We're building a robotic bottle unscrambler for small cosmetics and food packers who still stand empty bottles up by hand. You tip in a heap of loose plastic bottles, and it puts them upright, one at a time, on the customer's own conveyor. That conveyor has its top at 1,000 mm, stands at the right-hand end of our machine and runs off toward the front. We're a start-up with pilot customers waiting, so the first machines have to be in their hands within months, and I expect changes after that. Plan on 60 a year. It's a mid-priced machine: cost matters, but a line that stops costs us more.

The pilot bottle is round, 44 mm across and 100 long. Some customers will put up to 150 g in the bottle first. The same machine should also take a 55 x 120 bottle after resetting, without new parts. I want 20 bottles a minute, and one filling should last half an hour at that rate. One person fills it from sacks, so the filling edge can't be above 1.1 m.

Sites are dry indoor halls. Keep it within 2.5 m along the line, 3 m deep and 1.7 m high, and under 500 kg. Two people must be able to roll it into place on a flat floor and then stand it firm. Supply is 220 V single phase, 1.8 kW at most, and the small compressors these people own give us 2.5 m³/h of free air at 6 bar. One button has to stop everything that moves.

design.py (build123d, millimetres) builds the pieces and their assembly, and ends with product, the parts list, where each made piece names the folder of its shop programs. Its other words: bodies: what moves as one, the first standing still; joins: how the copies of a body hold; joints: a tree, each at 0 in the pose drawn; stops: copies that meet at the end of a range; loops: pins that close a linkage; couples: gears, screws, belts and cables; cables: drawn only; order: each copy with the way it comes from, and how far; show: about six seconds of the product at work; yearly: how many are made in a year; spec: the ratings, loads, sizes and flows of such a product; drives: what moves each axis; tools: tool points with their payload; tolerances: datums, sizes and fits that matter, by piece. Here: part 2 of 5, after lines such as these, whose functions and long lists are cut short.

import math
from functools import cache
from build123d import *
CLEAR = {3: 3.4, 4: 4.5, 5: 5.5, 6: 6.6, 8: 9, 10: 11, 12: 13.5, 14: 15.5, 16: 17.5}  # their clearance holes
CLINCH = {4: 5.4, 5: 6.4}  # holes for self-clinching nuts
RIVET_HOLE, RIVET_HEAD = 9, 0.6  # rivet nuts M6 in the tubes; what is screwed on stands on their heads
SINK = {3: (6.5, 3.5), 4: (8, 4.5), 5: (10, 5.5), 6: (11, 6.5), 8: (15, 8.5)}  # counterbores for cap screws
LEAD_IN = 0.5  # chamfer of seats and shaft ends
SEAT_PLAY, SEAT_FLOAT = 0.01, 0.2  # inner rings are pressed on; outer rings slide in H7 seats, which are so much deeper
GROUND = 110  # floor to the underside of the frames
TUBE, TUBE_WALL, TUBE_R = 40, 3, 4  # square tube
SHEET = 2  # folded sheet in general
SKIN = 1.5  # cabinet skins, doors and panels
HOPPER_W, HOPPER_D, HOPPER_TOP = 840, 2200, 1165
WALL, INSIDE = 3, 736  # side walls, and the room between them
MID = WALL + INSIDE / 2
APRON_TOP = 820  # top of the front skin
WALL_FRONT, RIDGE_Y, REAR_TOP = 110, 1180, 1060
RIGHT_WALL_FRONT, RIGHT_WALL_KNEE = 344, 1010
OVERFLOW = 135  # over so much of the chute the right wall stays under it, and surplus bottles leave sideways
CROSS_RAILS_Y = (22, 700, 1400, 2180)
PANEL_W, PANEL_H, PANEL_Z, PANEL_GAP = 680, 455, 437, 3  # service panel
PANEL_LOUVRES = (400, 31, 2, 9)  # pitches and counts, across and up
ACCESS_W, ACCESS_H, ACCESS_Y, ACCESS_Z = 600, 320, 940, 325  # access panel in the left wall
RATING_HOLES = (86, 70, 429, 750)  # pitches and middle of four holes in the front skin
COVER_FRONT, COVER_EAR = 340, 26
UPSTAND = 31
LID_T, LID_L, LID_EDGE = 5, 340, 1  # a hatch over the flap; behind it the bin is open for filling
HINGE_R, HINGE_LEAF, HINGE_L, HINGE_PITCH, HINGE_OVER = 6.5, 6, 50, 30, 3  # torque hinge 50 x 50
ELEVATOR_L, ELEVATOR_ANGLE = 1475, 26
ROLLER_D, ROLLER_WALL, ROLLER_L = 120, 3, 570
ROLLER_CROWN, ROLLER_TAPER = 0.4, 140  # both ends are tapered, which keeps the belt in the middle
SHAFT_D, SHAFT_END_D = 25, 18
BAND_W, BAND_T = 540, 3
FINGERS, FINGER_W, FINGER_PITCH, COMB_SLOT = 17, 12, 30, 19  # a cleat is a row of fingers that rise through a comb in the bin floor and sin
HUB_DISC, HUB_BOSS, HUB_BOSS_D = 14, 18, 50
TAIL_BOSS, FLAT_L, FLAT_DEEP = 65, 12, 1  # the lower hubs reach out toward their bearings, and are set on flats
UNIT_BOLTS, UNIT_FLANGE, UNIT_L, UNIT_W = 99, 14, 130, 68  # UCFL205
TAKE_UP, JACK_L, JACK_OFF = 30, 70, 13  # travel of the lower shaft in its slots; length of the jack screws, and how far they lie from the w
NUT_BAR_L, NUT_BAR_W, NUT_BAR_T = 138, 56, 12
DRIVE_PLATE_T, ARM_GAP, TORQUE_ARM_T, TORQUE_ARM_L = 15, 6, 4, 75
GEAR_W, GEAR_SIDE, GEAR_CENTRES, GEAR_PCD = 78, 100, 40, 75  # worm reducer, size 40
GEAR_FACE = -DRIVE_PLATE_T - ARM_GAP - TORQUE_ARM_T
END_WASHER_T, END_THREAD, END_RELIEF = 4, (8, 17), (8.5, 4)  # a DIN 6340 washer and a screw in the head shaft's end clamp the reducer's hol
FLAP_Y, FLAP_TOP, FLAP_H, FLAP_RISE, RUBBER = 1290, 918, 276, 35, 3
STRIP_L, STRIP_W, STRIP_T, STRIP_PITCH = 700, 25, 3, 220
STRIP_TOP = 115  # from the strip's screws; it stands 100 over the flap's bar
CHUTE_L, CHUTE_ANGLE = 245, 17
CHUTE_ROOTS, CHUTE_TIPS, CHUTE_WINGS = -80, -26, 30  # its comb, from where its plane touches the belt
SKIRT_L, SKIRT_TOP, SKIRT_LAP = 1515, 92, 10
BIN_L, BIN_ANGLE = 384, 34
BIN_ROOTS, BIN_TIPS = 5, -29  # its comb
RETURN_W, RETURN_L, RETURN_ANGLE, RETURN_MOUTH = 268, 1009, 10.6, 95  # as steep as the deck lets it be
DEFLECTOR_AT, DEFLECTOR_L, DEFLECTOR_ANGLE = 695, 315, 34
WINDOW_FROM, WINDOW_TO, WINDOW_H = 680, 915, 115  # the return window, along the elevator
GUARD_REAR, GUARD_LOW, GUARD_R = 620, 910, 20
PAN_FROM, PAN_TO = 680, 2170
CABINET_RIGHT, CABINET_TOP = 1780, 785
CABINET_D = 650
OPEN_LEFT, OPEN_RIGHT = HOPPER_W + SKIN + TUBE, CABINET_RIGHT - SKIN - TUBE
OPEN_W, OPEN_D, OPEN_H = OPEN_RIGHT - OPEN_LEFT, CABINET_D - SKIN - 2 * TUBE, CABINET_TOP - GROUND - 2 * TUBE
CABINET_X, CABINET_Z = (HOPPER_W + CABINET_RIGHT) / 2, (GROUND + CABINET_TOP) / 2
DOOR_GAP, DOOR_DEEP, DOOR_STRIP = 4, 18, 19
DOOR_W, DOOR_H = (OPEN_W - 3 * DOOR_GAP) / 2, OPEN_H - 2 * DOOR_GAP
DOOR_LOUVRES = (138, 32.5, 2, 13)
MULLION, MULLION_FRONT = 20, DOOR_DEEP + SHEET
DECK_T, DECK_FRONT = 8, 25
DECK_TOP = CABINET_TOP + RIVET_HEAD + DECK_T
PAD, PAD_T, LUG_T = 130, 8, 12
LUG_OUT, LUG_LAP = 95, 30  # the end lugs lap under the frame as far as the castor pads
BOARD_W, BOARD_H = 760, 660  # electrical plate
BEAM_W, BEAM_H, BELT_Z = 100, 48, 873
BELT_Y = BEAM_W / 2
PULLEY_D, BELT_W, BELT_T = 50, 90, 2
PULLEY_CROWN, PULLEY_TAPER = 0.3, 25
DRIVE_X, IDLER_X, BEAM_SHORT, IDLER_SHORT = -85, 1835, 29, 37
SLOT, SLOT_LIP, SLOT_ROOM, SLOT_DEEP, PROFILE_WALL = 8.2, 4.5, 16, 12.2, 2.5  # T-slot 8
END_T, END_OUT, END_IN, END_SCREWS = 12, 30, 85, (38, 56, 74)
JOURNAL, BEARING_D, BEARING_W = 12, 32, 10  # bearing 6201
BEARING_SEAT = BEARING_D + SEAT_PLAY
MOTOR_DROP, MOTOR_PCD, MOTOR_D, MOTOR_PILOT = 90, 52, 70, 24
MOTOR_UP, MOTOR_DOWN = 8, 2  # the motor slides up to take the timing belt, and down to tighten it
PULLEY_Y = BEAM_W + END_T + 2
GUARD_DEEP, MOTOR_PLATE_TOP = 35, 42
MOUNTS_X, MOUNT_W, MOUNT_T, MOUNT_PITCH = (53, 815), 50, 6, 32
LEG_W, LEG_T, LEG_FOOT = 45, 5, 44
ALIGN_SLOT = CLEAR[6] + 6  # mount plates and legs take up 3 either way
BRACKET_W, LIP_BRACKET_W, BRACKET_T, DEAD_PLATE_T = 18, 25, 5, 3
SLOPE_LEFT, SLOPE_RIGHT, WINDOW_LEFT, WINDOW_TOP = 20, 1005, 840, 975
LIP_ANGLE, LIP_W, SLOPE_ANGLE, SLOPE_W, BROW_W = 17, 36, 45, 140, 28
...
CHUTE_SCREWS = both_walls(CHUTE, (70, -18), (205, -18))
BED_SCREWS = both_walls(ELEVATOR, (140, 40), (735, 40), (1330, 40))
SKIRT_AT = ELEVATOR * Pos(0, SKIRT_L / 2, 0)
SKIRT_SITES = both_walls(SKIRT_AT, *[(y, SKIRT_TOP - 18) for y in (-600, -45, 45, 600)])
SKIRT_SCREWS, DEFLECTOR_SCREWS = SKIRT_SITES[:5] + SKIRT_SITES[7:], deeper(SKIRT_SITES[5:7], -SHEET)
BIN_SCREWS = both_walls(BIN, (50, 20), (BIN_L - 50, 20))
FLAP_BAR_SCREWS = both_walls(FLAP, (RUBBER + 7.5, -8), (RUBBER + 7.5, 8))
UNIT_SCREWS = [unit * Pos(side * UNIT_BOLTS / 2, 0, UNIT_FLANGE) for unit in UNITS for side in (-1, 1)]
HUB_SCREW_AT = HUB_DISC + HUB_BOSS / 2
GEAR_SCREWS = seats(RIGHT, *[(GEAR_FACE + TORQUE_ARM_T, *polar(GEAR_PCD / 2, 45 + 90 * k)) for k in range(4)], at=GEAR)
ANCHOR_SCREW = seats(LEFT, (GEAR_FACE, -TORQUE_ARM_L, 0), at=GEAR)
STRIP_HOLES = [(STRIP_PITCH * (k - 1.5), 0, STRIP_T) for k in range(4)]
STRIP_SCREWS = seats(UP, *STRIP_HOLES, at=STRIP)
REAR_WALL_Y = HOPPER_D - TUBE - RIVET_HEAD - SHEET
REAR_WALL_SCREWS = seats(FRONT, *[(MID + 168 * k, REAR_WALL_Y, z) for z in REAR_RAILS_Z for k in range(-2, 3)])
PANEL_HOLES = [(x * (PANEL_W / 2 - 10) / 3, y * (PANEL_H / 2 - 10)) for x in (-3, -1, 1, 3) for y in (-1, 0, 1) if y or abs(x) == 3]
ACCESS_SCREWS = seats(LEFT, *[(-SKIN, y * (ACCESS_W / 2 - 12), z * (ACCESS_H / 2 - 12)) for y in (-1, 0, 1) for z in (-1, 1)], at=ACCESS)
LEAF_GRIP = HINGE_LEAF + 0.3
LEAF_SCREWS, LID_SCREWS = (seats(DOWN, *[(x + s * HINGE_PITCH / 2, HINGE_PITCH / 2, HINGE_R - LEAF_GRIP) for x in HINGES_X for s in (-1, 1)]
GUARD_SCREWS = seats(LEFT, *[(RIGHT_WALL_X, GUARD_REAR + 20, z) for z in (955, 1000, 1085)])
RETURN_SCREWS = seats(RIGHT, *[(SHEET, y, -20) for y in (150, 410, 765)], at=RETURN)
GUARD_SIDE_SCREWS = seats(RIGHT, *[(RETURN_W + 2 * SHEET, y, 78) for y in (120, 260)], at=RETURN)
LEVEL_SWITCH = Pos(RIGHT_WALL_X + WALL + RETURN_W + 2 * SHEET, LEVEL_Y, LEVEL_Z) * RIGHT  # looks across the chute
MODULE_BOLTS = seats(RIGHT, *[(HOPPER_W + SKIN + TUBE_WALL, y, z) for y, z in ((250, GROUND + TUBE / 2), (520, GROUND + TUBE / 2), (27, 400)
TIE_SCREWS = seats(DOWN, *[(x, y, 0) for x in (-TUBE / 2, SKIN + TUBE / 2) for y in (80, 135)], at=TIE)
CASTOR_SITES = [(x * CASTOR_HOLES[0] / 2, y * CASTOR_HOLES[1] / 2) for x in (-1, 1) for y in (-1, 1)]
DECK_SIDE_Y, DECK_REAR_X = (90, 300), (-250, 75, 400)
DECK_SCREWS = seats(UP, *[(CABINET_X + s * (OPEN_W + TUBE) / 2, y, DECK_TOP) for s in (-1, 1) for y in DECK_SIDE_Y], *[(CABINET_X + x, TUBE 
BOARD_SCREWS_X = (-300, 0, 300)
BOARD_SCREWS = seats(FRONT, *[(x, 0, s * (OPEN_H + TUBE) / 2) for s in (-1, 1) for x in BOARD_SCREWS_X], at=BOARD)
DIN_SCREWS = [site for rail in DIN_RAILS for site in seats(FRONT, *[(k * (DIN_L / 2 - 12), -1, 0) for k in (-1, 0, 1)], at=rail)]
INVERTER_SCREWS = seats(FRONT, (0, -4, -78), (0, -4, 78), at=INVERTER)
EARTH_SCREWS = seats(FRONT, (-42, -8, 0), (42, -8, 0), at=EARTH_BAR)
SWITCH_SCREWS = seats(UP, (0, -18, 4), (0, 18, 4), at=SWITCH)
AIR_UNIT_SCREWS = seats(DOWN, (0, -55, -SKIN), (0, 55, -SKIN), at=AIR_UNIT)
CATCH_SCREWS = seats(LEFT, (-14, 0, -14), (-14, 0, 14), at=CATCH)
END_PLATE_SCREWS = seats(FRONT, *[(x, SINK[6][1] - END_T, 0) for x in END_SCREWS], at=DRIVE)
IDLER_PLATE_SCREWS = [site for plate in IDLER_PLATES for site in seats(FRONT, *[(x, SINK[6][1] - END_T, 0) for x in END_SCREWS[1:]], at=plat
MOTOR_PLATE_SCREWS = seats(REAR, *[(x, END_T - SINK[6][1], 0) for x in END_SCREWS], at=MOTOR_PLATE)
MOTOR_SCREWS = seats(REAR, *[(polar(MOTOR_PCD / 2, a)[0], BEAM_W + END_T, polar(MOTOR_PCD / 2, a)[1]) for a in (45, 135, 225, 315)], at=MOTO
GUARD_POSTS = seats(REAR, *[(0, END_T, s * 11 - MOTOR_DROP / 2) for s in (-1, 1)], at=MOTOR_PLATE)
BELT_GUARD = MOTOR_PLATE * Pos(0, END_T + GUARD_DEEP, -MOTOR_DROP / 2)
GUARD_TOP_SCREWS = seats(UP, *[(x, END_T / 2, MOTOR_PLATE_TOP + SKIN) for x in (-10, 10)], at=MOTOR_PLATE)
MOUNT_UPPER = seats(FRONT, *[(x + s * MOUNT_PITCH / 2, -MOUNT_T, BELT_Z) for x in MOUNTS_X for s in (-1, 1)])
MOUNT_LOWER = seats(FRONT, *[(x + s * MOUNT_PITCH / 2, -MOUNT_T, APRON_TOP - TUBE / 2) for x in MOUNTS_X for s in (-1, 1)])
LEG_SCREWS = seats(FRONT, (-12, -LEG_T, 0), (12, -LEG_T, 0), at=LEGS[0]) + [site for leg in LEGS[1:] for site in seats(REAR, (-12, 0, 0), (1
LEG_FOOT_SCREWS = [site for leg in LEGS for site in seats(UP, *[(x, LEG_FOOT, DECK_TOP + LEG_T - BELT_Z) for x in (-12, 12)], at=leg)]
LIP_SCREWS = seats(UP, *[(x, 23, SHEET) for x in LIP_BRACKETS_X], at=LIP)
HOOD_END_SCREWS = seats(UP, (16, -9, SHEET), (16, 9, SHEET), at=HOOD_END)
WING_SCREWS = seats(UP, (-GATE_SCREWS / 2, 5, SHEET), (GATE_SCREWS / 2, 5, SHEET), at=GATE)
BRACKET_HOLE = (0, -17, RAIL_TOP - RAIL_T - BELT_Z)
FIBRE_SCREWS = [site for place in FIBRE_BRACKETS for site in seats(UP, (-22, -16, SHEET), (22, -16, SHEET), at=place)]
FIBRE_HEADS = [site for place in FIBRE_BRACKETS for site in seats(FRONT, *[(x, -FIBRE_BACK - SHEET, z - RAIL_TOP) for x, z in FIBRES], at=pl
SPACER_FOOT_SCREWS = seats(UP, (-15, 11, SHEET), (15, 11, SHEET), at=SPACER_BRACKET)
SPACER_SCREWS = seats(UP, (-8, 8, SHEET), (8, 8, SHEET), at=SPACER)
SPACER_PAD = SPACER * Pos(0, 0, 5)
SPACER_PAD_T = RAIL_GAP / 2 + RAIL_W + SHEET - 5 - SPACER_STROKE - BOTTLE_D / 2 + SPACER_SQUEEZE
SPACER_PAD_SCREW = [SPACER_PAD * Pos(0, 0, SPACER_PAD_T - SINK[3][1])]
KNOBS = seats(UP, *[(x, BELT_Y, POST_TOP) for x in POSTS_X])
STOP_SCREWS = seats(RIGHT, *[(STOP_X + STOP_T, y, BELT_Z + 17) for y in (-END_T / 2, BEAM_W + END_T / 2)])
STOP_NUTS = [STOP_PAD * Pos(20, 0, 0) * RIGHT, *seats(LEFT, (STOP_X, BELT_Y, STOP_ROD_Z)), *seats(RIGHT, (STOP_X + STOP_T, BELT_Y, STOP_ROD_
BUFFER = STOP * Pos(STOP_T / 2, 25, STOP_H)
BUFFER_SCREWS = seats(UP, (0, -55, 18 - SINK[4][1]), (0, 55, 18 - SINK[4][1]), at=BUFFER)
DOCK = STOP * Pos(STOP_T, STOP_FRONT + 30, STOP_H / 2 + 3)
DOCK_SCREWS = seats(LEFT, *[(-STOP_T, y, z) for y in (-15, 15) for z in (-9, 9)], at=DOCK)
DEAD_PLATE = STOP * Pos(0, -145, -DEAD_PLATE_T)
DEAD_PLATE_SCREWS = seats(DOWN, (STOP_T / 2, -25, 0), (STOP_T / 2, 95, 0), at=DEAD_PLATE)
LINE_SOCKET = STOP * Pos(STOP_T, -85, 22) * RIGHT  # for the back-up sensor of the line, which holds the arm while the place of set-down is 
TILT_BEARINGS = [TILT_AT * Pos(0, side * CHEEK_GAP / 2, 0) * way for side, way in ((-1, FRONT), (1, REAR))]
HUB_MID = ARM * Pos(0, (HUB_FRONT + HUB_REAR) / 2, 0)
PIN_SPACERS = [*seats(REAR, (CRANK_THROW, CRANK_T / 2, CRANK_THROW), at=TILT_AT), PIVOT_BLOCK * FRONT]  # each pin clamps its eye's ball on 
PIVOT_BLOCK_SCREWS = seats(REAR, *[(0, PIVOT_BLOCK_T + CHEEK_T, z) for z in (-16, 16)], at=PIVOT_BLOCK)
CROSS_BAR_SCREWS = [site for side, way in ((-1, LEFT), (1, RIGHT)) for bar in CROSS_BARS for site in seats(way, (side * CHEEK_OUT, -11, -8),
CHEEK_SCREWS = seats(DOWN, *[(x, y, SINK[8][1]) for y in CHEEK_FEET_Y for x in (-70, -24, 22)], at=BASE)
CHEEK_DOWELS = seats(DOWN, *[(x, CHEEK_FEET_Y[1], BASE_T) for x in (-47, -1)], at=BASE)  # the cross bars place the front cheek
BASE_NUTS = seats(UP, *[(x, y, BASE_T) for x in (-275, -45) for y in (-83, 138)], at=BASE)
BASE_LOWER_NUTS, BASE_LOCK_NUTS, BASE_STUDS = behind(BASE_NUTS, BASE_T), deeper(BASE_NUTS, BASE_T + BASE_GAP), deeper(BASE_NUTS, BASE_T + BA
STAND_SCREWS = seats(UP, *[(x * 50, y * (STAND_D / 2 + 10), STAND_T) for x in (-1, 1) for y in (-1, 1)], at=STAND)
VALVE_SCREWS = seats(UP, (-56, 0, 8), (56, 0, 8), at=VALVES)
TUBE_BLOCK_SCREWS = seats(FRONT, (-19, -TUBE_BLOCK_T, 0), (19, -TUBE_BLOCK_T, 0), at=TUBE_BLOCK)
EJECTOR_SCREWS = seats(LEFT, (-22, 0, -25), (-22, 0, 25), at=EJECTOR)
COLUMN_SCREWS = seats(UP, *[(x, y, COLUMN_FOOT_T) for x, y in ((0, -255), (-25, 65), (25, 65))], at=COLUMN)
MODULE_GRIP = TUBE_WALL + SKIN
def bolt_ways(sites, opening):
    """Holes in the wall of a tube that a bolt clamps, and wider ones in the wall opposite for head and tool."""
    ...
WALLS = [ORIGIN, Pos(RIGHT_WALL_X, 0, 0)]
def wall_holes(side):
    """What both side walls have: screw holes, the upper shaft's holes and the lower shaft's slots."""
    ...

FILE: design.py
def make_right_wall():
    low, front, behind_rail = GROUND + TUBE, SHEET + WALL, SHEET + TUBE
    notches = [p for y in CROSS_RAILS_Y[1:3] for p in ((y - TUBE / 2, GROUND), (y - TUBE / 2, low), (y + TUBE / 2, low), (y + TUBE / 2, GROUND))]
    foot = [(front, low), (behind_rail, low), (behind_rail, GROUND), *notches, (HOPPER_D - TUBE, GROUND), (HOPPER_D - TUBE, low), (HOPPER_D, low)]
    overflow = [(CHUTE * Pos(0, y, -3)).position for y in (10, OVERFLOW)]
    sill = [(ELEVATOR * Pos(0, y, SKIRT_TOP - 1)).position for y in (WINDOW_FROM, WINDOW_TO)]
    with BuildPart() as wall:
        along_x(outline([*foot, (HOPPER_D, REAR_TOP), (RIDGE_Y, HOPPER_TOP), (RIGHT_WALL_FRONT, HOPPER_TOP), (RIGHT_WALL_FRONT, RIGHT_WALL_KNEE),
                         (overflow[1].Y, overflow[1].Z), (WALL_FRONT, overflow[0].Z), (WALL_FRONT, APRON_TOP), (behind_rail, APRON_TOP), (behind_rail, APRON_TOP - TUBE), (front, APRON_TOP - TUBE)]), 0, WALL)
        window = [(p.Y, p.Z) for p in sill] + [(p.Y, p.Z + WINDOW_H) for p in reversed(sill)]
        along_x(outline(window, 8), 0, WALL, Mode.SUBTRACT)  # returned bottles land on the elevator ahead of the flap, which holds the heap back
        wall_holes(1)
        holes(within(WALLS[1], GUARD_SCREWS), CLEAR[5], WALL)
        holes(within(WALLS[1], RETURN_SCREWS), CLINCH[5], SHEET + WALL)
    return wall.part


def make_front_skin():
    with BuildPart() as skin:
        block(0, HOPPER_W, 0, SHEET, GROUND, APRON_TOP)
        with BuildSketch(Plane.XZ):
            with Locations((HOPPER_W / 2, PANEL_Z)):
                RectangleRounded(PANEL_W + 2 * PANEL_GAP, PANEL_H + 2 * PANEL_GAP, 3)
            with Locations(RATING_HOLES[2:]):
                with GridLocations(*RATING_HOLES[:2], 2, 2):
                    Circle(2.1)
        extrude(amount=-SHEET, mode=Mode.SUBTRACT)
        holes(MOUNT_LOWER, 11, MOUNT_T + SHEET)  # round the heads of the rivet nuts
    return skin.part


def make_panel_frame():
    with BuildPart() as frame:
        with BuildSketch():
            RectangleRounded(PANEL_W + 50, PANEL_H + 50, 5)
            RectangleRounded(PANEL_W - 50, PANEL_H - 50, 10, mode=Mode.SUBTRACT)
        extrude(amount=-WALL)
        holes(seats(UP, *PANEL_HOLES), CLINCH[5], WALL)
    return frame.part


def make_service_panel(formed=True):
    with BuildPart() as panel:
        Box(PANEL_W, PANEL_H, SKIN, align=LOW)
        holes(seats(UP, *[(*p, SKIN) for p in PANEL_HOLES]), CLEAR[5], SKIN)
        if formed:
            louvres(PANEL_LOUVRES, SKIN)
    return panel.part


def make_access_panel():
    with BuildPart() as panel:
        with BuildSketch(Plane.YZ):
            RectangleRounded(ACCESS_W, ACCESS_H, 4)
        extrude(amount=-SKIN)
        holes(within(ACCESS, ACCESS_SCREWS), CLEAR[5], SKIN)
    return panel.part


def make_cover():
    half, rear = INSIDE / 2, RIDGE_Y - 1
    with BuildPart() as cover:
        along_x(folded([(COVER_FRONT, 36), (COVER_FRONT, -SHEET), (rear, -SHEET), (rear, UPSTAND)], SHEET), 2 * SHEET - half, half - 2 * SHEET)
        along_y(folded([(half, -60), (half, 0), (-half, 0), (-half, -60)], SHEET), COVER_FRONT + 2 * SHEET, rear - 2 * SHEET)
        block(half - 2 * SHEET, half + COVER_EAR, COVER_FRONT, COVER_FRONT + SHEET, 2 * SHEET, 36)
        holes(within(COVER, COVER_SCREWS + COVER_TOP_SCREWS), CLINCH[5], WALL + SHEET)
        holes(within(COVER, LEAF_SCREWS), CLEAR[5], LEAF_GRIP + SHEET)
    return cover.part


def make_rim_strip():  # stiffens the sloping edge of a wall
    with BuildPart() as strip:
        along_y(folded([(25 - INSIDE / 2, -2), (-INSIDE / 2, -2), (-INSIDE / 2, -65)], SHEET), -440, 440)
        holes(within(RIM, RIM_SCREWS[:2]), CLINCH[5], WALL + SHEET)
    return strip.part


def make_lid():
    with BuildPart() as lid:
        with BuildSketch(Plane.XY.offset(HINGE_R)):
            with Locations((0, (LID_EDGE + LID_L) / 2)):
                RectangleRounded(INSIDE + 2 * WALL, LID_L - LID_EDGE, WALL)
        extrude(amount=LID_T)
        holes(within(LID, LID_SCREWS), CLEAR[5], LEAF_GRIP + LID_T)
    return lid.part


def make_rear_wall():
    with BuildPart() as wall:
        block(1 - INSIDE / 2, INSIDE / 2 - 1, 0, SHEET, GROUND + TUBE + 2, REAR_TOP)
        holes(within(Pos(MID, REAR_WALL_Y, 0), REAR_WALL_SCREWS), CLEAR[6], SHEET)
    return wall.part


def make_belly_pan():  # shuts the lower roller's nip off from below
    with BuildPart() as pan:
        block(0, INSIDE, PAN_FROM, PAN_TO, 0, SKIN)
    return pan.part


FINGERS_X = [FINGER_PITCH * (k - (FINGERS - 1) / 2) for k in range(FINGERS)]


def comb(roots, tips):
    """Cuts a slot for each finger into a sheet near z = 0, and clears the roller's width beyond the round tips of the teeth."""
    way, half = math.copysign(1, tips - roots), ROLLER_L / 2 + 3
    with BuildSketch(Plane.XY.offset(-SHEET)) as gaps:
        with Locations((0, tips + way * 50)):
            Rectangle(2 * half, 100)
        with Locations(*[(x, tips) for x in FINGERS_X]):
            SlotOverall(2 * abs(tips - roots), COMB_SLOT, rotation=90)
        fillet(gaps.vertices().filter_by(lambda v: abs(v.Y - tips) < 0.01), 5)
    extrude(gaps.sketch, amount=2 * SHEET, mode=Mode.SUBTRACT)


def make_bin_floor():
    half = INSIDE / 2
    with BuildPart() as floor:
        along_y(folded([(-half, 32), (-half, 0), (half, 0), (half, 32)], SHEET), 0, BIN_L)
        block(3 * SHEET - half, half - 3 * SHEET, BIN_TIPS - 8, 0, 0, SHEET)
        comb(BIN_ROOTS, BIN_TIPS)
        holes(within(BIN, BIN_SCREWS), CLINCH[5], WALL + SHEET)
    return floor.part


def make_flap():  # ends 55 over the belt, and so leaves one layer of bottles on the cleats
    with BuildPart() as flap:
        block(5 - INSIDE / 2, INSIDE / 2 - 5, 15 - FLAP_H, 15, -RUBBER, 0)
        holes(seats(UP, *STRIP_HOLES), CLEAR[5], STRIP_T + RUBBER)
    return flap.part


def make_clamp_strip():  # rises over the bar, and holds back the top of the heap
    with BuildPart() as strip:
        block(-STRIP_L / 2, STRIP_L / 2, -STRIP_W / 2, STRIP_TOP, 0, STRIP_T)
        holes(seats(UP, *STRIP_HOLES), CLEAR[5], STRIP_T)
    return strip.part


def make_flap_bar():
    with BuildPart() as bar:
        block(-INSIDE / 2, INSIDE / 2, RUBBER, RUBBER + 15, -15, 15)
        holes(within(FLAP, STRIP_SCREWS), 5, STRIP_T + RUBBER + 15)
        tapped(deeper(within(FLAP, FLAP_BAR_SCREWS), WALL), 5, 12)
    return bar.part


def make_slider_bed():
    half, top = INSIDE / 2, ROLLER_D / 2 - 0.5
    with BuildPart() as bed:
        along_y(folded([(half, 25), (half, top), (-half, top), (-half, 25)], SHEET), 80, ELEVATOR_L - 90)
        holes(within(ELEVATOR, BED_SCREWS), CLINCH[5], WALL + SHEET)
    return bed.part


def make_skirt():
    with BuildPart() as skirt:
        along_y(folded([(SKIRT_LAP - BAND_W / 2, ROLLER_D / 2 + BAND_T + 6), (-INSIDE / 2, SKIRT_TOP), (-INSIDE / 2, SKIRT_TOP - 29)], SHEET), -SKIRT_L / 2, SKIRT_L / 2)
        holes(within(SKIRT_AT, SKIRT_SITES[:4]), CLINCH[5], WALL + SHEET)
    return skirt.part


def make_chute():  # lifts the bottles off the upper roller and leads them down to the belt
    half = INSIDE / 2
    with BuildPart() as chute:
        along_y(folded([(half, -30), (half, 0), (-half, 0), (-half, -30)], SHEET), 0, CHUTE_L)
        block(3 * SHEET - half, half - 3 * SHEET, CHUTE_L, CHUTE_TOUCH + CHUTE_WINGS, -SHEET, 0)
        comb(CHUTE_TOUCH + CHUTE_ROOTS, CHUTE_TOUCH + CHUTE_TIPS)
        holes(within(CHUTE, CHUTE_SCREWS), CLINCH[5], WALL + SHEET)
    return chute.part


def make_reflector():
    with BuildPart() as foil:
        Box(30, 30, 0.4, align=LOW)
    return foil.part


def make_return_chute():  # takes the bottles that are edged off the belt, or that the jets blow off, back to the elevator
    with BuildPart() as chute:
        block(3 * SHEET, RETURN_W - 2 * SHEET, 1, RETURN_L, -SHEET, 0)
        along_y(folded([(20, 0), (0, 0), (0, -32)], SHEET), 20, RETURN_L - 25)
        along_y(folded([(RETURN_W, 100), (RETURN_W, 0), (RETURN_W - 20, 0)], SHEET), RETURN_MOUTH, RETURN_L)
        holes(within(RETURN, GUARD_SIDE_SCREWS), CLINCH[5], WALL + SHEET)
        holes(within(RETURN, RETURN_SCREWS), CLEAR[5], SHEET)
    return chute.part


def make_deflector():  # a tray as steep as the elevator, with a slanting blade that leads through the window
    heel, flange = (RETURN_W + 2 * SHEET, 10), 178
    with BuildPart() as blade:
        along_x(folded([(-2.5, -SHEET), (SHEET, -SHEET), (SHEET, 95)], SHEET), -DEFLECTOR_L, 0)
    with BuildPart() as deflector:
        along_z(outline([(2 * SHEET, 0), (heel[0], 0), *walk(heel, (DEFLECTOR_L, 180 - DEFLECTOR_ANGLE)), (2 * SHEET, flange)]), -SHEET, 0)
        add(Pos(*heel) * Rot(0, 0, -DEFLECTOR_ANGLE) * Pos(0, SHEET, 0) * blade.part)
        along_y(folded([(5, 0), (0, 0), (0, -32)], SHEET), 0, flange)
        holes(within(DEFLECTOR, DEFLECTOR_SCREWS), CLEAR[5], SHEET)
    return deflector.part


GUARD = Pos(RIGHT_WALL_X + WALL, GUARD_REAR, GUARD_LOW)


def make_guard():
    side = RETURN_W + 2 * SHEET
    with BuildPart() as guard:
        along_z(folded([(SHEET, 32), (SHEET, SHEET), (side, SHEET), (side, WALL_FRONT - GUARD_REAR)][::-1], SHEET, [GUARD_R, SHEET]), 0, HOPPER_TOP - GUARD_LOW)
        block(RETURN_W, side + 1, -GUARD_REAR, LEVEL_Y - 15 - GUARD_REAR, 0, 50, Mode.SUBTRACT)  # clears the rear rail
        holes(within(GUARD, [LEVEL_SWITCH]), LEVEL_SWITCH_HOLE, SHEET)
        holes(within(GUARD, GUARD_SCREWS), CLINCH[5], WALL + SHEET)
        holes(within(GUARD, GUARD_SIDE_SCREWS), CLEAR[5], SHEET)
    return guard.part


# ---- Elevator

KEYWAY_L = 57  # long enough to lay the key in beside the hub and slide it home
KEYWAY_X = ROLLER_L / 2 - HUB_DISC + 19 - 12.5 + KEYWAY_L / 2
SHAFT_RIGHT = INSIDE / 2 - 1


def crowned(r, crown, taper, start, end):
    """Profile of a roller's face, with a taper toward each end."""
    return [(r - crown, start), (r, start + taper), (r, end - taper), (r - crown, end)]


ROLLER_FACE = crowned(ROLLER_D / 2, ROLLER_CROWN, ROLLER_TAPER, -ROLLER_L / 2, ROLLER_L / 2)


def make_roller_tube():
    bore = ROLLER_D / 2 - ROLLER_WALL
    with BuildPart() as tube:
        turned_x([(bore, -ROLLER_L / 2), *ROLLER_FACE, (bore, ROLLER_L / 2)])
    return tube.part


def roller_hub_profile(boss_length=HUB_BOSS):
    r, bore, top = ROLLER_D / 2 - ROLLER_WALL - 0.2, SHAFT_D / 2, HUB_DISC + boss_length
    return [(bore + LEAD_IN, 0), (r - 1, 0), (r, 1), (r, HUB_DISC), (HUB_BOSS_D / 2, HUB_DISC), (HUB_BOSS_D / 2, top - 1), (HUB_BOSS_D / 2 - 1, top), (bore + LEAD_IN, top), (bore, top - LEAD_IN), (bore, LEAD_IN)]


def make_roller_hub():
    with BuildPart() as hub:
        turned(roller_hub_profile())
        block(0, SHAFT_D / 2 + 3.3, -4, 4, 0, HUB_DISC + HUB_BOSS, Mode.SUBTRACT)  # DIN 6885 keyway 8
        holes(seats(RIGHT, (HUB_BOSS_D / 2, 0, HUB_SCREW_AT)), 6, HUB_BOSS_D / 2)
    return hub.part


def make_tail_hub():  # the lower roller only idles, so it has no key
    with BuildPart() as hub:
        turned(roller_hub_profile(TAIL_BOSS))
        holes(seats(RIGHT, (HUB_BOSS_D / 2, 0, HUB_SCREW_AT)), 6, HUB_BOSS_D / 2)
    return hub.part


def shaft_profile(*steps):
    """Profile of a shaft from (diameter, from, to), with a lead-in at both ends."""
    points = [p for d, a, b in steps for p in ((d / 2, a), (d / 2, b))]
    (r0, z0), (r1, z1) = points[0], points[-1]
    return [(0, z0), (r0 - LEAD_IN, z0), (r0, z0 + LEAD_IN), *points[1:-1], (r1, z1 - LEAD_IN), (r1 - LEAD_IN, z1), (0, z1)]


def turned_x(profile):
    revolve(outline([(z, r) for r, z in profile]), axis=Axis.X)


def turned_y(profile):
    revolve(outline(profile), axis=Axis.Y)


HEAD_SHAFT = ((SHAFT_END_D - 0.02, GEAR_FACE - GEAR_W + 2 - MID, GEAR_FACE - MID), (SHAFT_D - 0.02, GEAR_FACE - MID, SHAFT_RIGHT))
TAIL_SHAFT = ((SHAFT_D - 0.02, -MID - 35, MID + 35),)
HUB_KEYWAYS = [(side * KEYWAY_X, KEYWAY_L, 8, SHAFT_D / 2 - 4) for side in (-1, 1)]  # middle, length, width, floor
TAIL_FLATS = [side * (ROLLER_L / 2 - HUB_DISC + HUB_SCREW_AT) for side in (-1, 1)]
GEAR_KEYWAY = (GEAR_FACE - GEAR_W / 2 - MID, 32, 6, SHAFT_END_D / 2 - 3.5)


def keyways(ways, turn=UP):
    for x, length, width, floor in ways:
        slots([turn * Pos(x, 0, floor + 10)], length, width, 10)


def make_head_shaft():
    with BuildPart() as shaft:
        turned_x(shaft_profile(*HEAD_SHAFT))
        keyways([*HUB_KEYWAYS, GEAR_KEYWAY])
        stub_end = seats(LEFT, (HEAD_SHAFT[0][1], 0, 0))
        tapped(stub_end, *END_THREAD)
        drilled(stub_end, *END_RELIEF)  # leaves the screw a free length to stretch
    return shaft.part


def make_tail_shaft():
    with BuildPart() as shaft:
        turned_x(shaft_profile(*TAIL_SHAFT))
        for x in TAIL_FLATS:
            block(x - FLAT_L / 2, x + FLAT_L / 2, -SHAFT_D / 2, SHAFT_D / 2, SHAFT_D / 2 - FLAT_DEEP, SHAFT_D / 2, Mode.SUBTRACT)
    return shaft.part


def make_take_up_block():
    with BuildPart() as take_up:
        block(0, 25, -10, 10, -22, 22)
        holes(seats(FRONT, (JACK_OFF, -10, 0)), 10, 20)
        tapped(seats(LEFT, (0, 0, -14), (0, 0, 14)), 6, 12)
    return take_up.part


def make_nut_bar():  # slides with a lower bearing inside the wall, and covers its slots
    with BuildPart() as bar:
        slab(NUT_BAR_L, NUT_BAR_W, 8, 0, NUT_BAR_T)
        holes([DOWN], SHAFT_D + 5, NUT_BAR_T)
        holes(seats(DOWN, (-UNIT_BOLTS / 2, 0, 0), (UNIT_BOLTS / 2, 0, 0)), 14, NUT_BAR_T)
    return bar.part


def make_drive_plate():
    with BuildPart() as plate:
        along_x(outline([(-TORQUE_ARM_L - 18, -60), (68, -60), (68, 68), (-TORQUE_ARM_L - 18, 68)], 14), -DRIVE_PLATE_T, 0)
        holes(seats(RIGHT, (0, 0, 0)), SHAFT_D + 5, DRIVE_PLATE_T)
        holes(within(GEAR, UNIT_SCREWS[:2]), 14, UNIT_FLANGE + WALL + DRIVE_PLATE_T)
        holes(within(GEAR, ANCHOR_SCREW), 8, -GEAR_FACE)
    return plate.part


def make_torque_arm():
    with BuildPart() as arm:
        with BuildSketch(Plane.YZ.offset(GEAR_FACE)):
            Circle(GEAR_SIDE / 2 - 2)
            with Locations((-TORQUE_ARM_L / 2, 0)):
                SlotCenterToCenter(TORQUE_ARM_L, 30)
            Circle(20, mode=Mode.SUBTRACT)
        extrude(amount=TORQUE_ARM_T)
        holes(within(GEAR, GEAR_SCREWS), CLEAR[6], TORQUE_ARM_T)
        holes(within(GEAR, ANCHOR_SCREW), CLEAR[8], TORQUE_ARM_T)
    return arm.part


# ---- Cabinet

CORNERS_X, CORNERS_Y = (OPEN_LEFT - TUBE / 2, OPEN_RIGHT + TUBE / 2), (TUBE / 2, OPEN_D + 1.5 * TUBE)
LEVELS_Z = (GROUND + TUBE / 2, CABINET_TOP - TUBE / 2)
CABINET_POSTS = [Pos(x, y, GROUND) for x in CORNERS_X for y in CORNERS_Y]
DOOR_RAILS, BACK_RAILS = ([Pos(CABINET_X, y, z) for z in LEVELS_Z] for y in CORNERS_Y)
BASE_RAILS, DECK_RAILS = ([Pos(x, TUBE, z) for x in CORNERS_X] for z in LEVELS_Z)
SIDE_SKINS = [Pos(HOPPER_W, 0, GROUND), Pos(CABINET_RIGHT - SKIN, 0, GROUND)]
DECK = Pos(CABINET_X, 0, DECK_TOP - DECK_T)


def make_cabinet_post():
    with BuildPart() as post:
        along_z(square_tube(), 0, CABINET_TOP - GROUND)
    return post.part


def make_joining_post():
    with BuildPart() as post:
        along_z(square_tube(), 0, CABINET_TOP - GROUND)
        bolt_ways(within(CABINET_POSTS[0], MODULE_BOLTS[2:]), 15)
    return post.part


def make_door_rail():
    with BuildPart() as rail:
        along_x(square_tube(), -OPEN_W / 2, OPEN_W / 2)
    return rail.part

def make_back_rail():
    with BuildPart() as rail:
        along_x(square_tube(), -OPEN_W / 2, OPEN_W / 2)
        holes(seats(FRONT, *[(x, -TUBE / 2, 0) for x in BOARD_SCREWS_X]), RIVET_HOLE, TUBE_WALL)
        holes(seats(UP, *[(x, 0, TUBE / 2) for x in DECK_REAR_X]), RIVET_HOLE, TUBE_WALL)
    return rail.part


def make_base_rail():
    with BuildPart() as rail:
        along_y(square_tube(), 0, OPEN_D)
        bolt_ways(within(BASE_RAILS[0], MODULE_BOLTS[:2]), 15)
        holes(within(BASE_RAILS[0], TIE_SCREWS[2:]), RIVET_HOLE, PAD_T + 2 * TUBE_WALL)
    return rail.part


def make_deck_rail():
    with BuildPart() as rail:
        along_y(square_tube(), 0, OPEN_D)
        holes(within(DECK_RAILS[0], DECK_SCREWS[:2]), RIVET_HOLE, DECK_T + 2 * TUBE_WALL)
    return rail.part


def make_mullion():  # both doors shut on it
    with BuildPart() as mullion:
        along_z(square_tube(MULLION, MULLION, 2, 3), 0, OPEN_H)
        holes(within(MULLION_AT, CATCH_SCREWS), CLEAR[4], 14 + MULLION)
    return mullion.part


def make_left_skin():
    with BuildPart() as skin:
        block(0, SKIN, 0, CABINET_D - SKIN, 0, CABINET_TOP - GROUND)
        holes(within(SIDE_SKINS[0], MODULE_BOLTS), 13, MODULE_GRIP)  # round the heads of the rivet nuts
        holes(within(SIDE_SKINS[0], SKIN_GROMMETS[:1]), 30, SKIN)
    return skin.part


def make_right_skin():
    with BuildPart() as skin:
        block(0, SKIN, 0, CABINET_D - SKIN, 0, CABINET_TOP - GROUND)
        holes(within(SIDE_SKINS[1], [AIR_GROMMET]), 30, SKIN)
        holes(within(SIDE_SKINS[1], [MAINS_GLAND]), 20.2, SKIN)
        holes(within(SIDE_SKINS[1], [SWITCH]), 11, SKIN)
        holes(within(SIDE_SKINS[1], SWITCH_SCREWS), CLEAR[4], 4 + SKIN)
        holes(within(SIDE_SKINS[1], AIR_UNIT_SCREWS), CLEAR[5], SKIN)
    return skin.part


def make_rear_skin():
    with BuildPart() as skin:
        block(0, CABINET_RIGHT - HOPPER_W, 0, SKIN, 0, CABINET_TOP - GROUND)
    return skin.part


def make_cabinet_floor():
    with BuildPart() as floor:
        block(-OPEN_W / 2, OPEN_W / 2, 0, OPEN_D, 0, SKIN)
    return floor.part


def make_deck():
    half = (CABINET_RIGHT - HOPPER_W) / 2 - 2
    with BuildPart() as deck:
        along_z(outline([(-half, DECK_FRONT), (half, DECK_FRONT), (half, CABINET_D), (-half, CABINET_D)], 4), 0, DECK_T)
        holes(within(DECK, DECK_SCREWS), CLEAR[6], DECK_T)
        holes(within(DECK, LEG_FOOT_SCREWS), 6, LEG_T + DECK_T)
        holes(within(DECK, COLUMN_SCREWS), 8, COLUMN_FOOT_T + DECK_T)
        holes(within(DECK, BASE_LOCK_NUTS), 10, DECK_T)
        holes(within(DECK, DECK_GROMMETS), 30, DECK_T)
    return deck.part


def door_tray():
    w, h, low = DOOR_W / 2, DOOR_H / 2, SKIN - DOOR_DEEP
    along_y(folded([(w, low), (w, SKIN), (-w, SKIN), (-w, low)], SKIN), 2 * SKIN - h, h - 2 * SKIN)
    along_x(folded([(h, low), (h, SKIN), (-h, SKIN), (-h, low)], SKIN), 2 * SKIN - w, w - 2 * SKIN)


def make_left_door(formed=True):
    with BuildPart() as door:
        door_tray()
        if formed:
            louvres(DOOR_LOUVRES, SKIN)
    return door.part


def make_door_strip():  # lies behind the right door's edge, so that its lock shuts both doors
    with BuildPart() as strip:
        Box(DOOR_STRIP, SHEET, DOOR_H - 4 * SKIN)
    return strip.part


def make_right_door(formed=True):
    with BuildPart() as door:
        door_tray()
        holes(within(DOORS[1], [LATCH]), 22.3, SKIN)
        if formed:
            louvres(DOOR_LOUVRES, SKIN)
    return door.part


def make_electrical_plate():
    with BuildPart() as plate:
        block(-BOARD_W / 2, BOARD_W / 2, 0, SHEET, -BOARD_H / 2, BOARD_H / 2)
        holes(within(BOARD, BOARD_SCREWS), CLEAR[6], SHEET)
        holes(within(BOARD, DIN_SCREWS + INVERTER_SCREWS + EARTH_SCREWS), CLINCH[4], 12)
    return plate.part


def make_castor_pad():
    with BuildPart() as pad:
        with BuildSketch():
            RectangleRounded(PAD, PAD, 6)
        extrude(amount=PAD_T)
        holes(seats(DOWN, *CASTOR_SITES), 8, PAD_T)
    return pad.part


def make_side_lug():
    reach = -SIDE_LUG.position.X
    with BuildPart() as lug:
        block(-28, reach, -98, 100, 0, LUG_T)
        fillet(lug.edges().filter_by(Axis.Z).group_by(Axis.X)[0], 5)
        holes([DOWN], CLEAR[16], LUG_T)
    return lug.part


def make_end_lug():
    with BuildPart() as lug:
        block(-25, 25, -32, LUG_OUT + LUG_LAP, 0, LUG_T)
        fillet(lug.edges().filter_by(Axis.Z).group_by(Axis.Y)[0], 10)
        holes([DOWN], CLEAR[16], LUG_T)
    return lug.part


def make_tie_plate():
    with BuildPart() as plate:
        along_z(outline([(-135, 0), (-2, 0), (-2, 50), (60, 50), (60, 160), (-135, 160)], 4), 0, PAD_T)
        holes(within(TIE, TIE_SCREWS), CLEAR[6], PAD_T)
    return plate.part


# ---- Conveyor

BEAM_L = IDLER_X - DRIVE_X - BEAM_SHORT - IDLER_SHORT


def beam_section():
    """Outline and hollows of the beam in y and z, with a T-slot in each side."""
    h, w, room, back = BEAM_H / 2, PROFILE_WALL, SLOT_ROOM / 2, SLOT_DEEP + PROFILE_WALL
    side = [(0, h), (0, SLOT / 2), (SLOT_LIP, SLOT / 2), (SLOT_LIP, room), (SLOT_DEEP, room), (SLOT_DEEP, -room), (SLOT_LIP, -room), (SLOT_LIP, -SLOT / 2), (0, -SLOT / 2), (0, -h)]
    hollow = [(w, room + w), (back, room + w), (back, -room - w), (w, -room - w), (w, w - h), (BELT_Y - w / 2, w - h), (BELT_Y - w / 2, h - w), (w, h - w)]
    return side + [(BEAM_W - y, -z) for y, z in side], [hollow, [(BEAM_W - y, -z) for y, z in hollow]]


def make_conveyor_beam():
    outside, hollows = beam_section()
    with BuildPart() as beam:
        along_x(outline(outside), 0, BEAM_L)
        for hollow in hollows:
            along_x(outline(hollow), 0, BEAM_L, Mode.SUBTRACT)
    return beam.part


def bearing_plate(screws):
    along_y(outline([(-END_OUT, -BEAM_H / 2), (END_IN, -BEAM_H / 2), (END_IN, BEAM_H / 2), (-END_OUT, BEAM_H / 2)], 2), -END_T, 0)
    seat_bore([REAR], BEARING_SEAT, BEARING_W + SEAT_FLOAT)
    holes([REAR], 22, END_T)
    sunk(screws, 6, END_T)


def make_end_plate():
    with BuildPart() as plate:
        bearing_plate(within(DRIVE, END_PLATE_SCREWS))
    return plate.part


def make_idler_plate():  # slides 9 back to take the belt, and 11 on to stretch it further
    with BuildPart() as plate:
        bearing_plate(within(IDLER_PLATES[0], IDLER_PLATE_SCREWS[:2]))
        tapped(seats(LEFT, (-END_OUT, -END_T / 2, -17), (-END_OUT, -END_T / 2, 17)), 5, 12)  # for the stop bar
    return plate.part


MOTOR_SLOTS = [  # seat, length and width: the gearhead's pilot and its four screws
    (Pos(0, 0, (MOTOR_UP - MOTOR_DOWN) / 2) * site, width + MOTOR_UP + MOTOR_DOWN, width)
    for site, width in ((Pos(0, END_T, -MOTOR_DROP) * REAR, MOTOR_PILOT + 0.2), *((site, CLEAR[5]) for site in within(MOTOR_PLATE, MOTOR_SCREWS)))]


def make_motor_plate():
    low = -MOTOR_DROP - 44
    with BuildPart() as plate:
        along_y(outline([(-42, low), (42, low), (42, -55), (END_IN - 2, -BEAM_H / 2), (END_IN - 2, MOTOR_PLATE_TOP), (-42, MOTOR_PLATE_TOP)], 8), 0, END_T)
        seat_bore([FRONT], BEARING_SEAT, BEARING_W + SEAT_FLOAT)
        holes([FRONT], 22, END_T)
        for site, length, width in MOTOR_SLOTS:
            slots([site], length, width, END_T, 90)
        holes(within(MOTOR_PLATE, GUARD_POSTS), 5, END_T)
        tapped(deeper(within(MOTOR_PLATE, GUARD_TOP_SCREWS), SKIN), 4, 10)
        sunk(within(MOTOR_PLATE, MOTOR_PLATE_SCREWS), 6, END_T)
    return plate.part


def pulley_profile(end):
    journal, rim = JOURNAL + 0.01, 1.5
    profile = shaft_profile((journal, -BEARING_W - 1, 0), (16, 0, rim), (16, BEAM_W - rim, BEAM_W), (journal, BEAM_W, end))
    return [*profile[:6], *crowned(PULLEY_D / 2, PULLEY_CROWN, PULLEY_TAPER, rim, BEAM_W - rim), *profile[6:]]


DRIVE_PULLEY, IDLER_PULLEY = pulley_profile(PULLEY_Y + 28), pulley_profile(BEAM_W + BEARING_W + 1)
PULLEY_KEYWAY = (PULLEY_Y + 10, 16, 4, JOURNAL / 2 - 2.5)


def make_drive_pulley():
    with BuildPart() as pulley:
        turned_y(DRIVE_PULLEY)
        keyways([PULLEY_KEYWAY], Rot(0, 90, 0) * Rot(0, 0, 90))
    return pulley.part


def make_idler_pulley():
    with BuildPart() as pulley:
        turned_y(IDLER_PULLEY)
    return pulley.part


def make_belt_guard():
    w, low, top, t = 31, -MOTOR_DROP / 2 - 32, MOTOR_DROP / 2 + MOTOR_PLATE_TOP + SKIN, SKIN
    with BuildPart() as guard:
        along_z(folded([(w, 1 - GUARD_DEEP), (w, t), (-w, t), (-w, 1 - GUARD_DEEP)], t), low + 2 * t, top - 2 * t)
        along_x(folded([(1 - GUARD_DEEP, low), (t, low), (t, top), (-GUARD_DEEP - END_T, top)], t), 2 * t - w, w - 2 * t)
        holes(within(BELT_GUARD, deeper(GUARD_POSTS, -GUARD_DEEP - t)), CLEAR[5], t)
        holes(within(BELT_GUARD, GUARD_TOP_SCREWS), CLEAR[4], t)
    return guard.part


def make_tension_block():
    with BuildPart() as tensioner:
        block(-8, 8, -14, 0, -10, 20)
        holes(seats(FRONT, (0, -14, 0)), CLEAR[6], 14)
        holes(seats(LEFT, (-8, -7, 13)), 6, 16)
    return tensioner.part


def make_mount_plate():
    low = APRON_TOP - TUBE / 2 - BELT_Z
    with BuildPart() as plate:
        along_y(outline([(-MOUNT_W / 2, low - 13), (MOUNT_W / 2, low - 13), (MOUNT_W / 2, 13), (-MOUNT_W / 2, 13)], 5), -MOUNT_T, 0)
        holes(within(on_beam(MOUNTS_X[0]), MOUNT_LOWER[:2]), CLEAR[6], MOUNT_T)
        slots(within(on_beam(MOUNTS_X[0]), MOUNT_UPPER[:2]), ALIGN_SLOT, CLEAR[6], MOUNT_T, 90)
    return plate.part


def make_leg():
    low = DECK_TOP - BELT_Z
    with BuildPart() as leg:
        along_x(folded([(-LEG_T, 16), (-LEG_T, low), (58, low)], LEG_T, [8]), -LEG_W / 2, LEG_W / 2)
        slots(within(LEGS[0], LEG_SCREWS[:2] + LEG_FOOT_SCREWS[:2]), ALIGN_SLOT, CLEAR[6], LEG_T, 90)
    return leg.part


def make_rail_bracket():
    top = BRACKET_HOLE[2]
    with BuildPart() as bracket:
        along_x(folded([(0, -26), (0, top), (-30, top)], BRACKET_T), -BRACKET_W / 2, BRACKET_W / 2)
        slots(seats(FRONT, (0, -BRACKET_T, -6)), 26, CLEAR[6], BRACKET_T, 90)
        holes(seats(UP, BRACKET_HOLE), 5, BRACKET_T)
    return bracket.part


def make_sensor_bracket():
    with BuildPart() as bracket:
        along_y(outline([(x * SENSOR_BRACKET_W / 2, z) for x, z in ((-1, -42), (1, -42), (1, RIDER_Z + 13 - BELT_Z), (-1, RIDER_Z + 13 - BELT_Z))], 4), -BRACKET_T, 0)
        slots(seats(FRONT, (0, -BRACKET_T, -14)), 42, CLEAR[6], BRACKET_T, 90)
        slots(seats(FRONT, (0, -BRACKET_T, (QUEUE_Z + RIDER_Z) / 2 - BELT_Z)), RIDER_Z - QUEUE_Z + SWITCH_HOLE, SWITCH_HOLE, BRACKET_T, 90)
    return bracket.part


def make_lip_bracket():
    corner = (-BRACKET_T, SLOPE_PATH[0][1] + (-BRACKET_T - SLOPE_PATH[0][0]) * math.tan(math.radians(LIP_ANGLE)) - BELT_Z)
    with BuildPart() as bracket:
        along_x(folded([walk(corner, (26, LIP_ANGLE))[1], corner, (-BRACKET_T, -32)], BRACKET_T), -LIP_BRACKET_W / 2, LIP_BRACKET_W / 2)
        slots(seats(FRONT, (0, -BRACKET_T, -9)), 30, CLEAR[6], BRACKET_T, 90)
        holes(within(on_beam(LIP_BRACKETS_X[0]), LIP_SCREWS[:1]), 5, SHEET + BRACKET_T + 1)
    return bracket.part


def make_sloping_plate():  # a hood over the belt, with room under it for one lying bottle
    slope = GATE * Pos(-GATE_X, 0, 0)
    with BuildPart() as plate:
        along_x(folded(SLOPE_PATH, SHEET), SLOPE_LEFT, SLOPE_RIGHT)
        with Locations(slope * Pos(WINDOW_LEFT, (WINDOW_TOP - GATE.position.Z) / math.sin(math.radians(SLOPE_ANGLE)), 0)):
            Box(400, 200, 100, align=(Align.MIN, Align.MAX, Align.CENTER), mode=Mode.SUBTRACT)  # the window under the gate
        with BuildSketch(Plane(LIP * Pos(SLOPE_LEFT, 0, -1))):
            Polygon((0, 0), (24, 0), (0, 24), align=None)
        extrude(amount=SHEET + 2, mode=Mode.SUBTRACT)
        fillet(plate.edges().filter_by(lambda e: abs(e.length - SHEET) < 0.01).group_by(Axis.Y)[-1], 12)
        holes(LIP_SCREWS, CLEAR[5], SHEET)
        holes(WING_SCREWS + HOOD_END_SCREWS, CLINCH[5], 2 * SHEET)
    return plate.part


def make_hood_end():
    with BuildPart() as end:
        along_y(folded([(-6, -14), (-6, 0), (26, 0)], SHEET), -18, 18)
        holes(within(HOOD_END, HOOD_END_SCREWS), CLEAR[5], SHEET)
    return end.part


def make_gate():  # sets the height of the window, where two air jets blow off the bottles that ride on others
    with BuildPart() as gate:
        with BuildSketch():
            RectangleRounded(GATE_W, GATE_H, 3)
        extrude(amount=SHEET)
        slots(seats(UP, (-GATE_SCREWS / 2, 8, SHEET), (GATE_SCREWS / 2, 8, SHEET)), 42, CLEAR[5], SHEET, 90)
    return gate.part


def rail_tab(x, root, tip=-RAIL_TAB):
    """Corners of a tab on a rail's outer edge, which lies at y = root."""
    half = BRACKET_W / 2
    return [(x + half, root), (x + half, tip), (x - half, tip), (x - half, root)]


def make_guide_rail():
    """The front rail: a flat bar with slotted tabs; its waist clears the posts, and its nose reaches under the hood."""
    first_tab, middle_tab, last_tab = FRONT_TABS_X
    outer = [(RAIL_END, -RAIL_W), *rail_tab(last_tab, -RAIL_W), (1590, -RAIL_W), (1565, -RAIL_WAIST), *rail_tab(middle_tab, -RAIL_WAIST), (1205, -RAIL_WAIST), (1180, -RAIL_W),
             *rail_tab(first_tab, -RAIL_W), (1060, -RAIL_W), (1030, 1), *rail_tab(JETS_X[1], 1), *rail_tab(JETS_X[0], 1), (FRONT_LEAD[0][0], 1)]
    with BuildPart() as rail:
        along_z(outline([*FRONT_LEAD, (RAIL_END, 0), *outer], 2), -RAIL_T, 0)
        slots(seats(UP, *[(x, -38, 0) for x in (*JETS_X, *FRONT_TABS_X)]), 30, CLEAR[5], RAIL_T, 90)
        holes(within(RAILS[0], FIBRE_SCREWS[:2]), 4, SHEET + RAIL_T)
    return rail.part


def make_rear_guide_rail():
    """Its point stands over the return chute, and sheds what comes too far back; its waist clears the queue switch."""
    (_, back), (knee, _), (lane, _) = REAR_LEAD
    first_tab, middle_tab, last_tab = REAR_TABS_X
    outer = [(RAIL_END, RAIL_W), *rail_tab(last_tab, RAIL_W, RAIL_TAB), *rail_tab(middle_tab, RAIL_W, RAIL_TAB), (QUEUE_X + 45, RAIL_W), (QUEUE_X + 20, RAIL_WAIST),
             *rail_tab(first_tab, RAIL_WAIST, RAIL_TAB)[:3], (first_tab - BRACKET_W / 2, RAIL_W), (lane, RAIL_W), (knee, back + 12)]
    with BuildPart() as rail:
        along_z(outline([*REAR_LEAD, (RAIL_END, 0), *outer], 2), -RAIL_T, 0)
        slots(seats(UP, *[(x, 38, 0) for x in REAR_TABS_X]), 30, CLEAR[5], RAIL_T, 90)
        holes(within(RAILS[1], FIBRE_SCREWS[2:] + SPACER_FOOT_SCREWS), 4, SHEET + RAIL_T)
    return rail.part


def make_fibre_bracket():
    near, far = FIBRE_SLOT
    with BuildPart() as bracket:
        along_x(folded([(-RAIL_W, 0), (-FIBRE_BACK, 0), (-FIBRE_BACK, 29)], SHEET), -far - 7, far + 7)
        holes(within(FIBRE_BRACKETS[0], FIBRE_SCREWS[:2] + FIBRE_HEADS[1:2]), CLEAR[4], SHEET)
        slots(seats(FRONT, *[(side * (near + far) / 2, -FIBRE_BACK - SHEET, FIBRES[0][1] - RAIL_TOP) for side in (-1, 1)]), far - near + CLEAR[4], CLEAR[4], SHEET)
    return bracket.part


def make_spacer_bracket():
    with BuildPart() as bracket:
        along_x(folded([(3, 0), (RAIL_W + SHEET, 0), (RAIL_W + SHEET, 31)], SHEET), -21, 21)
        holes(within(SPACER_BRACKET, SPACER_FOOT_SCREWS + SPACER_SCREWS), CLEAR[4], SHEET)
        holes(within(SPACER_BRACKET, deeper([SPACER], -SHEET)), 7, SHEET)
    return bracket.part


def make_spacer_pad():
    with BuildPart() as pad:
        with BuildSketch():
            RectangleRounded(20, 26, 3)
        extrude(amount=SPACER_PAD_T)
        sunk(within(SPACER_PAD, SPACER_PAD_SCREW), 3, SPACER_PAD_T)
    return pad.part


def make_guide_post():
    top = POST_TOP - BELT_Z
    with BuildPart() as post:
        along_x(folded([(120, top), (-POST_T, top), (-POST_T, -45)], POST_T), -POST_W / 2, POST_W / 2)
        slots(seats(FRONT, (0, -POST_T, 9)), 94, CLEAR[6], POST_T, 90)
        slots(seats(UP, (0, 68, top)), 80, CLEAR[6], POST_T, 90)
    return post.part


def make_top_guide():
    with BuildPart() as guide:
        with BuildSketch():
            SlotOverall(GUIDE_L, GUIDE_W)
        extrude(amount=GUIDE_T)
        holes(within(TOP_GUIDE, KNOBS), 6, POST_T + GUIDE_T)
    return guide.part


def make_stop_bar():
    with BuildPart() as bar:
        block(0, STOP_T, STOP_FRONT, STOP_REAR, 0, STOP_H)
        holes(within(STOP, STOP_SCREWS + DOCK_SCREWS), CLEAR[5], STOP_T)
        holes(within(STOP, STOP_NUTS[1:2]), CLEAR[8], STOP_T)
        holes(within(STOP, [LINE_SOCKET]), 12, STOP_T)
        tapped(deeper(within(STOP, BUFFER_SCREWS), 18 - SINK[4][1]), 4, 9)
        tapped(deeper(within(STOP, DEAD_PLATE_SCREWS), DEAD_PLATE_T), 4, 11)
    return bar.part


def make_stop_pad():
    with BuildPart() as pad:
        along_x(outline([(-18, -12), (18, -12), (18, 26), (-18, 26)], 3), 0, 20)
        holes(seats(RIGHT, (20, 0, 0)), 8, 20)
    return pad.part


def make_buffer_strip():  # the line's conveyor stands on its own legs, begins over this strip and runs off to the front, with its top at 1000
    with BuildPart() as strip:
        with BuildSketch():
            RectangleRounded(16, 150, 3)
        extrude(amount=18)
        sunk(within(BUFFER, BUFFER_SCREWS), 4, 18)
    return strip.part


def make_docking_block():  # a strap down from that conveyor's frame is screwed to it, and keeps the two lined up
    with BuildPart() as dock:
        block(0, 12, -25, 25, -17, 17)
        holes(within(DOCK, DOCK_SCREWS), 5, STOP_T + 12)
        holes(seats(RIGHT, (12, 0, 0)), 8, 12)
    return dock.part


def make_dead_plate():
    with BuildPart() as plate:
        along_z(outline([(-25, -115), (25, -115), (25, 115), (-25, 115)], 6), 0, DEAD_PLATE_T)
        holes(within(DEAD_PLATE, DEAD_PLATE_SCREWS), CLEAR[4], DEAD_PLATE_T)
    return plate.part


# ---- Arm

CHEEK_LOW = BASE_TOP - TILT_Z
CHEEK_FOOT = [(-90, CHEEK_LOW), (42, CHEEK_LOW), (42, -180), (66, -130)]


def make_base_plate():
    with BuildPart() as plate:
        along_z(outline([(-292, -98), (42, -98), (42, 155), (-292, 155)], 8), 0, BASE_T)
        holes(within(BASE, BASE_NUTS), CLEAR[10], BASE_T)
        sunk(within(BASE, CHEEK_SCREWS), 8, BASE_T)
        holes(deeper(within(BASE, CHEEK_DOWELS), -BASE_T), 6, BASE_T)
        holes(within(BASE, STAND_SCREWS), 5, STAND_T + BASE_T)
        holes(within(BASE, VALVE_SCREWS), 4, 8 + BASE_T)
        holes(within(BASE, [STAND_WAY]), 44, BASE_T)
    return plate.part


def make_stand():  # covers the valves, which are reached from its open rear
    x, y = STAND_W / 2 - STAND_T, STAND_D / 2
    with BuildPart() as stand:
        along_x(folded([(y, STAND_H), (-y, STAND_H), (-y, STAND_T)], STAND_T), -x, x)
        holes(within(STAND, [STAND_GROMMET]), 30, STAND_T)  # for air tubes
    return stand.part


def make_stand_foot():
    with BuildPart() as foot:
        with BuildSketch():
            RectangleRounded(STAND_W + 10, STAND_D + 40, 6)
            RectangleRounded(STAND_W - 14, STAND_D - 14, 6, mode=Mode.SUBTRACT)
        extrude(amount=STAND_T)
        holes(within(STAND, STAND_SCREWS), CLEAR[5], STAND_T)
    return foot.part


def make_stand_side():
    with BuildPart() as side:
        block(0, STAND_T, -STAND_D / 2, STAND_D / 2, STAND_T, STAND_H)
        fillet(side.edges().filter_by(Axis.X).group_by(Axis.Z)[-1].sort_by(Axis.Y)[0], 2 * STAND_T)
    return side.part


def cheek_holes(side):
    """Bearing seat, cross bar screws, and screws in the foot."""
    inner = TILT_BEARINGS[side] * DOWN
    seat_bore(within(TILT_AT, [inner]), TILT_SEAT, TILT_BEARING_W + SEAT_FLOAT)
    holes(within(TILT_AT, [inner]), 36, CHEEK_T)
    holes(within(TILT_AT, CROSS_BAR_SCREWS[4 * side:][:4]), CLEAR[5], CHEEK_T)
    tapped(deeper(within(TILT_AT, CHEEK_SCREWS[3 * side:][:3]), BASE_T - SINK[8][1]), 8, 18)


def make_front_cheek():
    with BuildPart() as cheek:
        along_y(outline([*CHEEK_FOOT, (66, -40), (26, 35), (-26, 35), (-66, -45), (-90, -80)], 12), -CHEEK_OUT, -CHEEK_GAP / 2)
        cheek_holes(0)
    return cheek.part


def make_rear_cheek():
    pivot = RAM_PIVOT - TILT_AT.position
    with BuildPart() as cheek:
        along_y(outline([*CHEEK_FOOT, (66, -40), (38, 25), (10, 106), (-45, 134), (-76, 134), (-90, 106),
                         (-90, pivot.Z + 25), (pivot.X - 20, pivot.Z + 25), (pivot.X - 20, pivot.Z - 25), (-90, pivot.Z - 25)], 12), CHEEK_GAP / 2, CHEEK_OUT)
        cheek_holes(1)
        drilled(within(TILT_AT, CHEEK_DOWELS), 6, 13)
        holes(within(TILT_AT, PIVOT_BLOCK_SCREWS), CLEAR[6], CHEEK_T)
        holes(within(TILT_AT, TUBE_BLOCK_SCREWS + EJECTOR_SCREWS), 4, 40)
        holes(within(TILT_AT, [TUBE_BLOCK * FRONT]), 24, CHEEK_T)
    return cheek.part


def make_pivot_block():
    with BuildPart() as pivot:
        block(-10, 10, 0, PIVOT_BLOCK_T, -24, 24)
        holes(within(PIVOT_BLOCK, PIN_SPACERS[1:]), 10, PIVOT_BLOCK_T)
        holes(within(PIVOT_BLOCK, PIVOT_BLOCK_SCREWS), 6, CHEEK_T + PIVOT_BLOCK_T)
    return pivot.part


def make_cross_bar():  # ties the cheeks and carries a shock absorber
    with BuildPart() as bar:
        Box(CHEEK_GAP, 36, CROSS_BAR_T, align=HIGH)
        holes([ORIGIN], 12, CROSS_BAR_T)
        tapped(deeper(within(CROSS_BARS[0], CROSS_BAR_SCREWS[:2] + CROSS_BAR_SCREWS[4:6]), CHEEK_T), 5, 11)
    return bar.part


TILT_STEPS = ((TILT_JOURNAL, ARM_Y + HUB_FRONT + 1 - TILT_Y, CHEEK_OUT - 1),)

TILT_KEYWAYS = [(HUB_MID.position.Y - TILT_Y, 25, 6, TILT_SHAFT / 2 - 3.5), (0, 18, 6, TILT_SHAFT / 2 - 3.5)]


def make_tilt_shaft():
    with BuildPart() as shaft:
        turned_y(shaft_profile(*TILT_STEPS))
        keyways(TILT_KEYWAYS, Rot(0, 0, 90) * DOWN)
    return shaft.part


def tilt_spacer_profile():
    long = (CHEEK_GAP - CRANK_T) / 2
    return [(10.1 + LEAD_IN, 0), (13.5, 0), (13.5, long), (10.1 + LEAD_IN, long), (10.1, long - LEAD_IN), (10.1, LEAD_IN)]


def make_tilt_spacer():
    with BuildPart() as spacer:
        turned(tilt_spacer_profile())
    return spacer.part
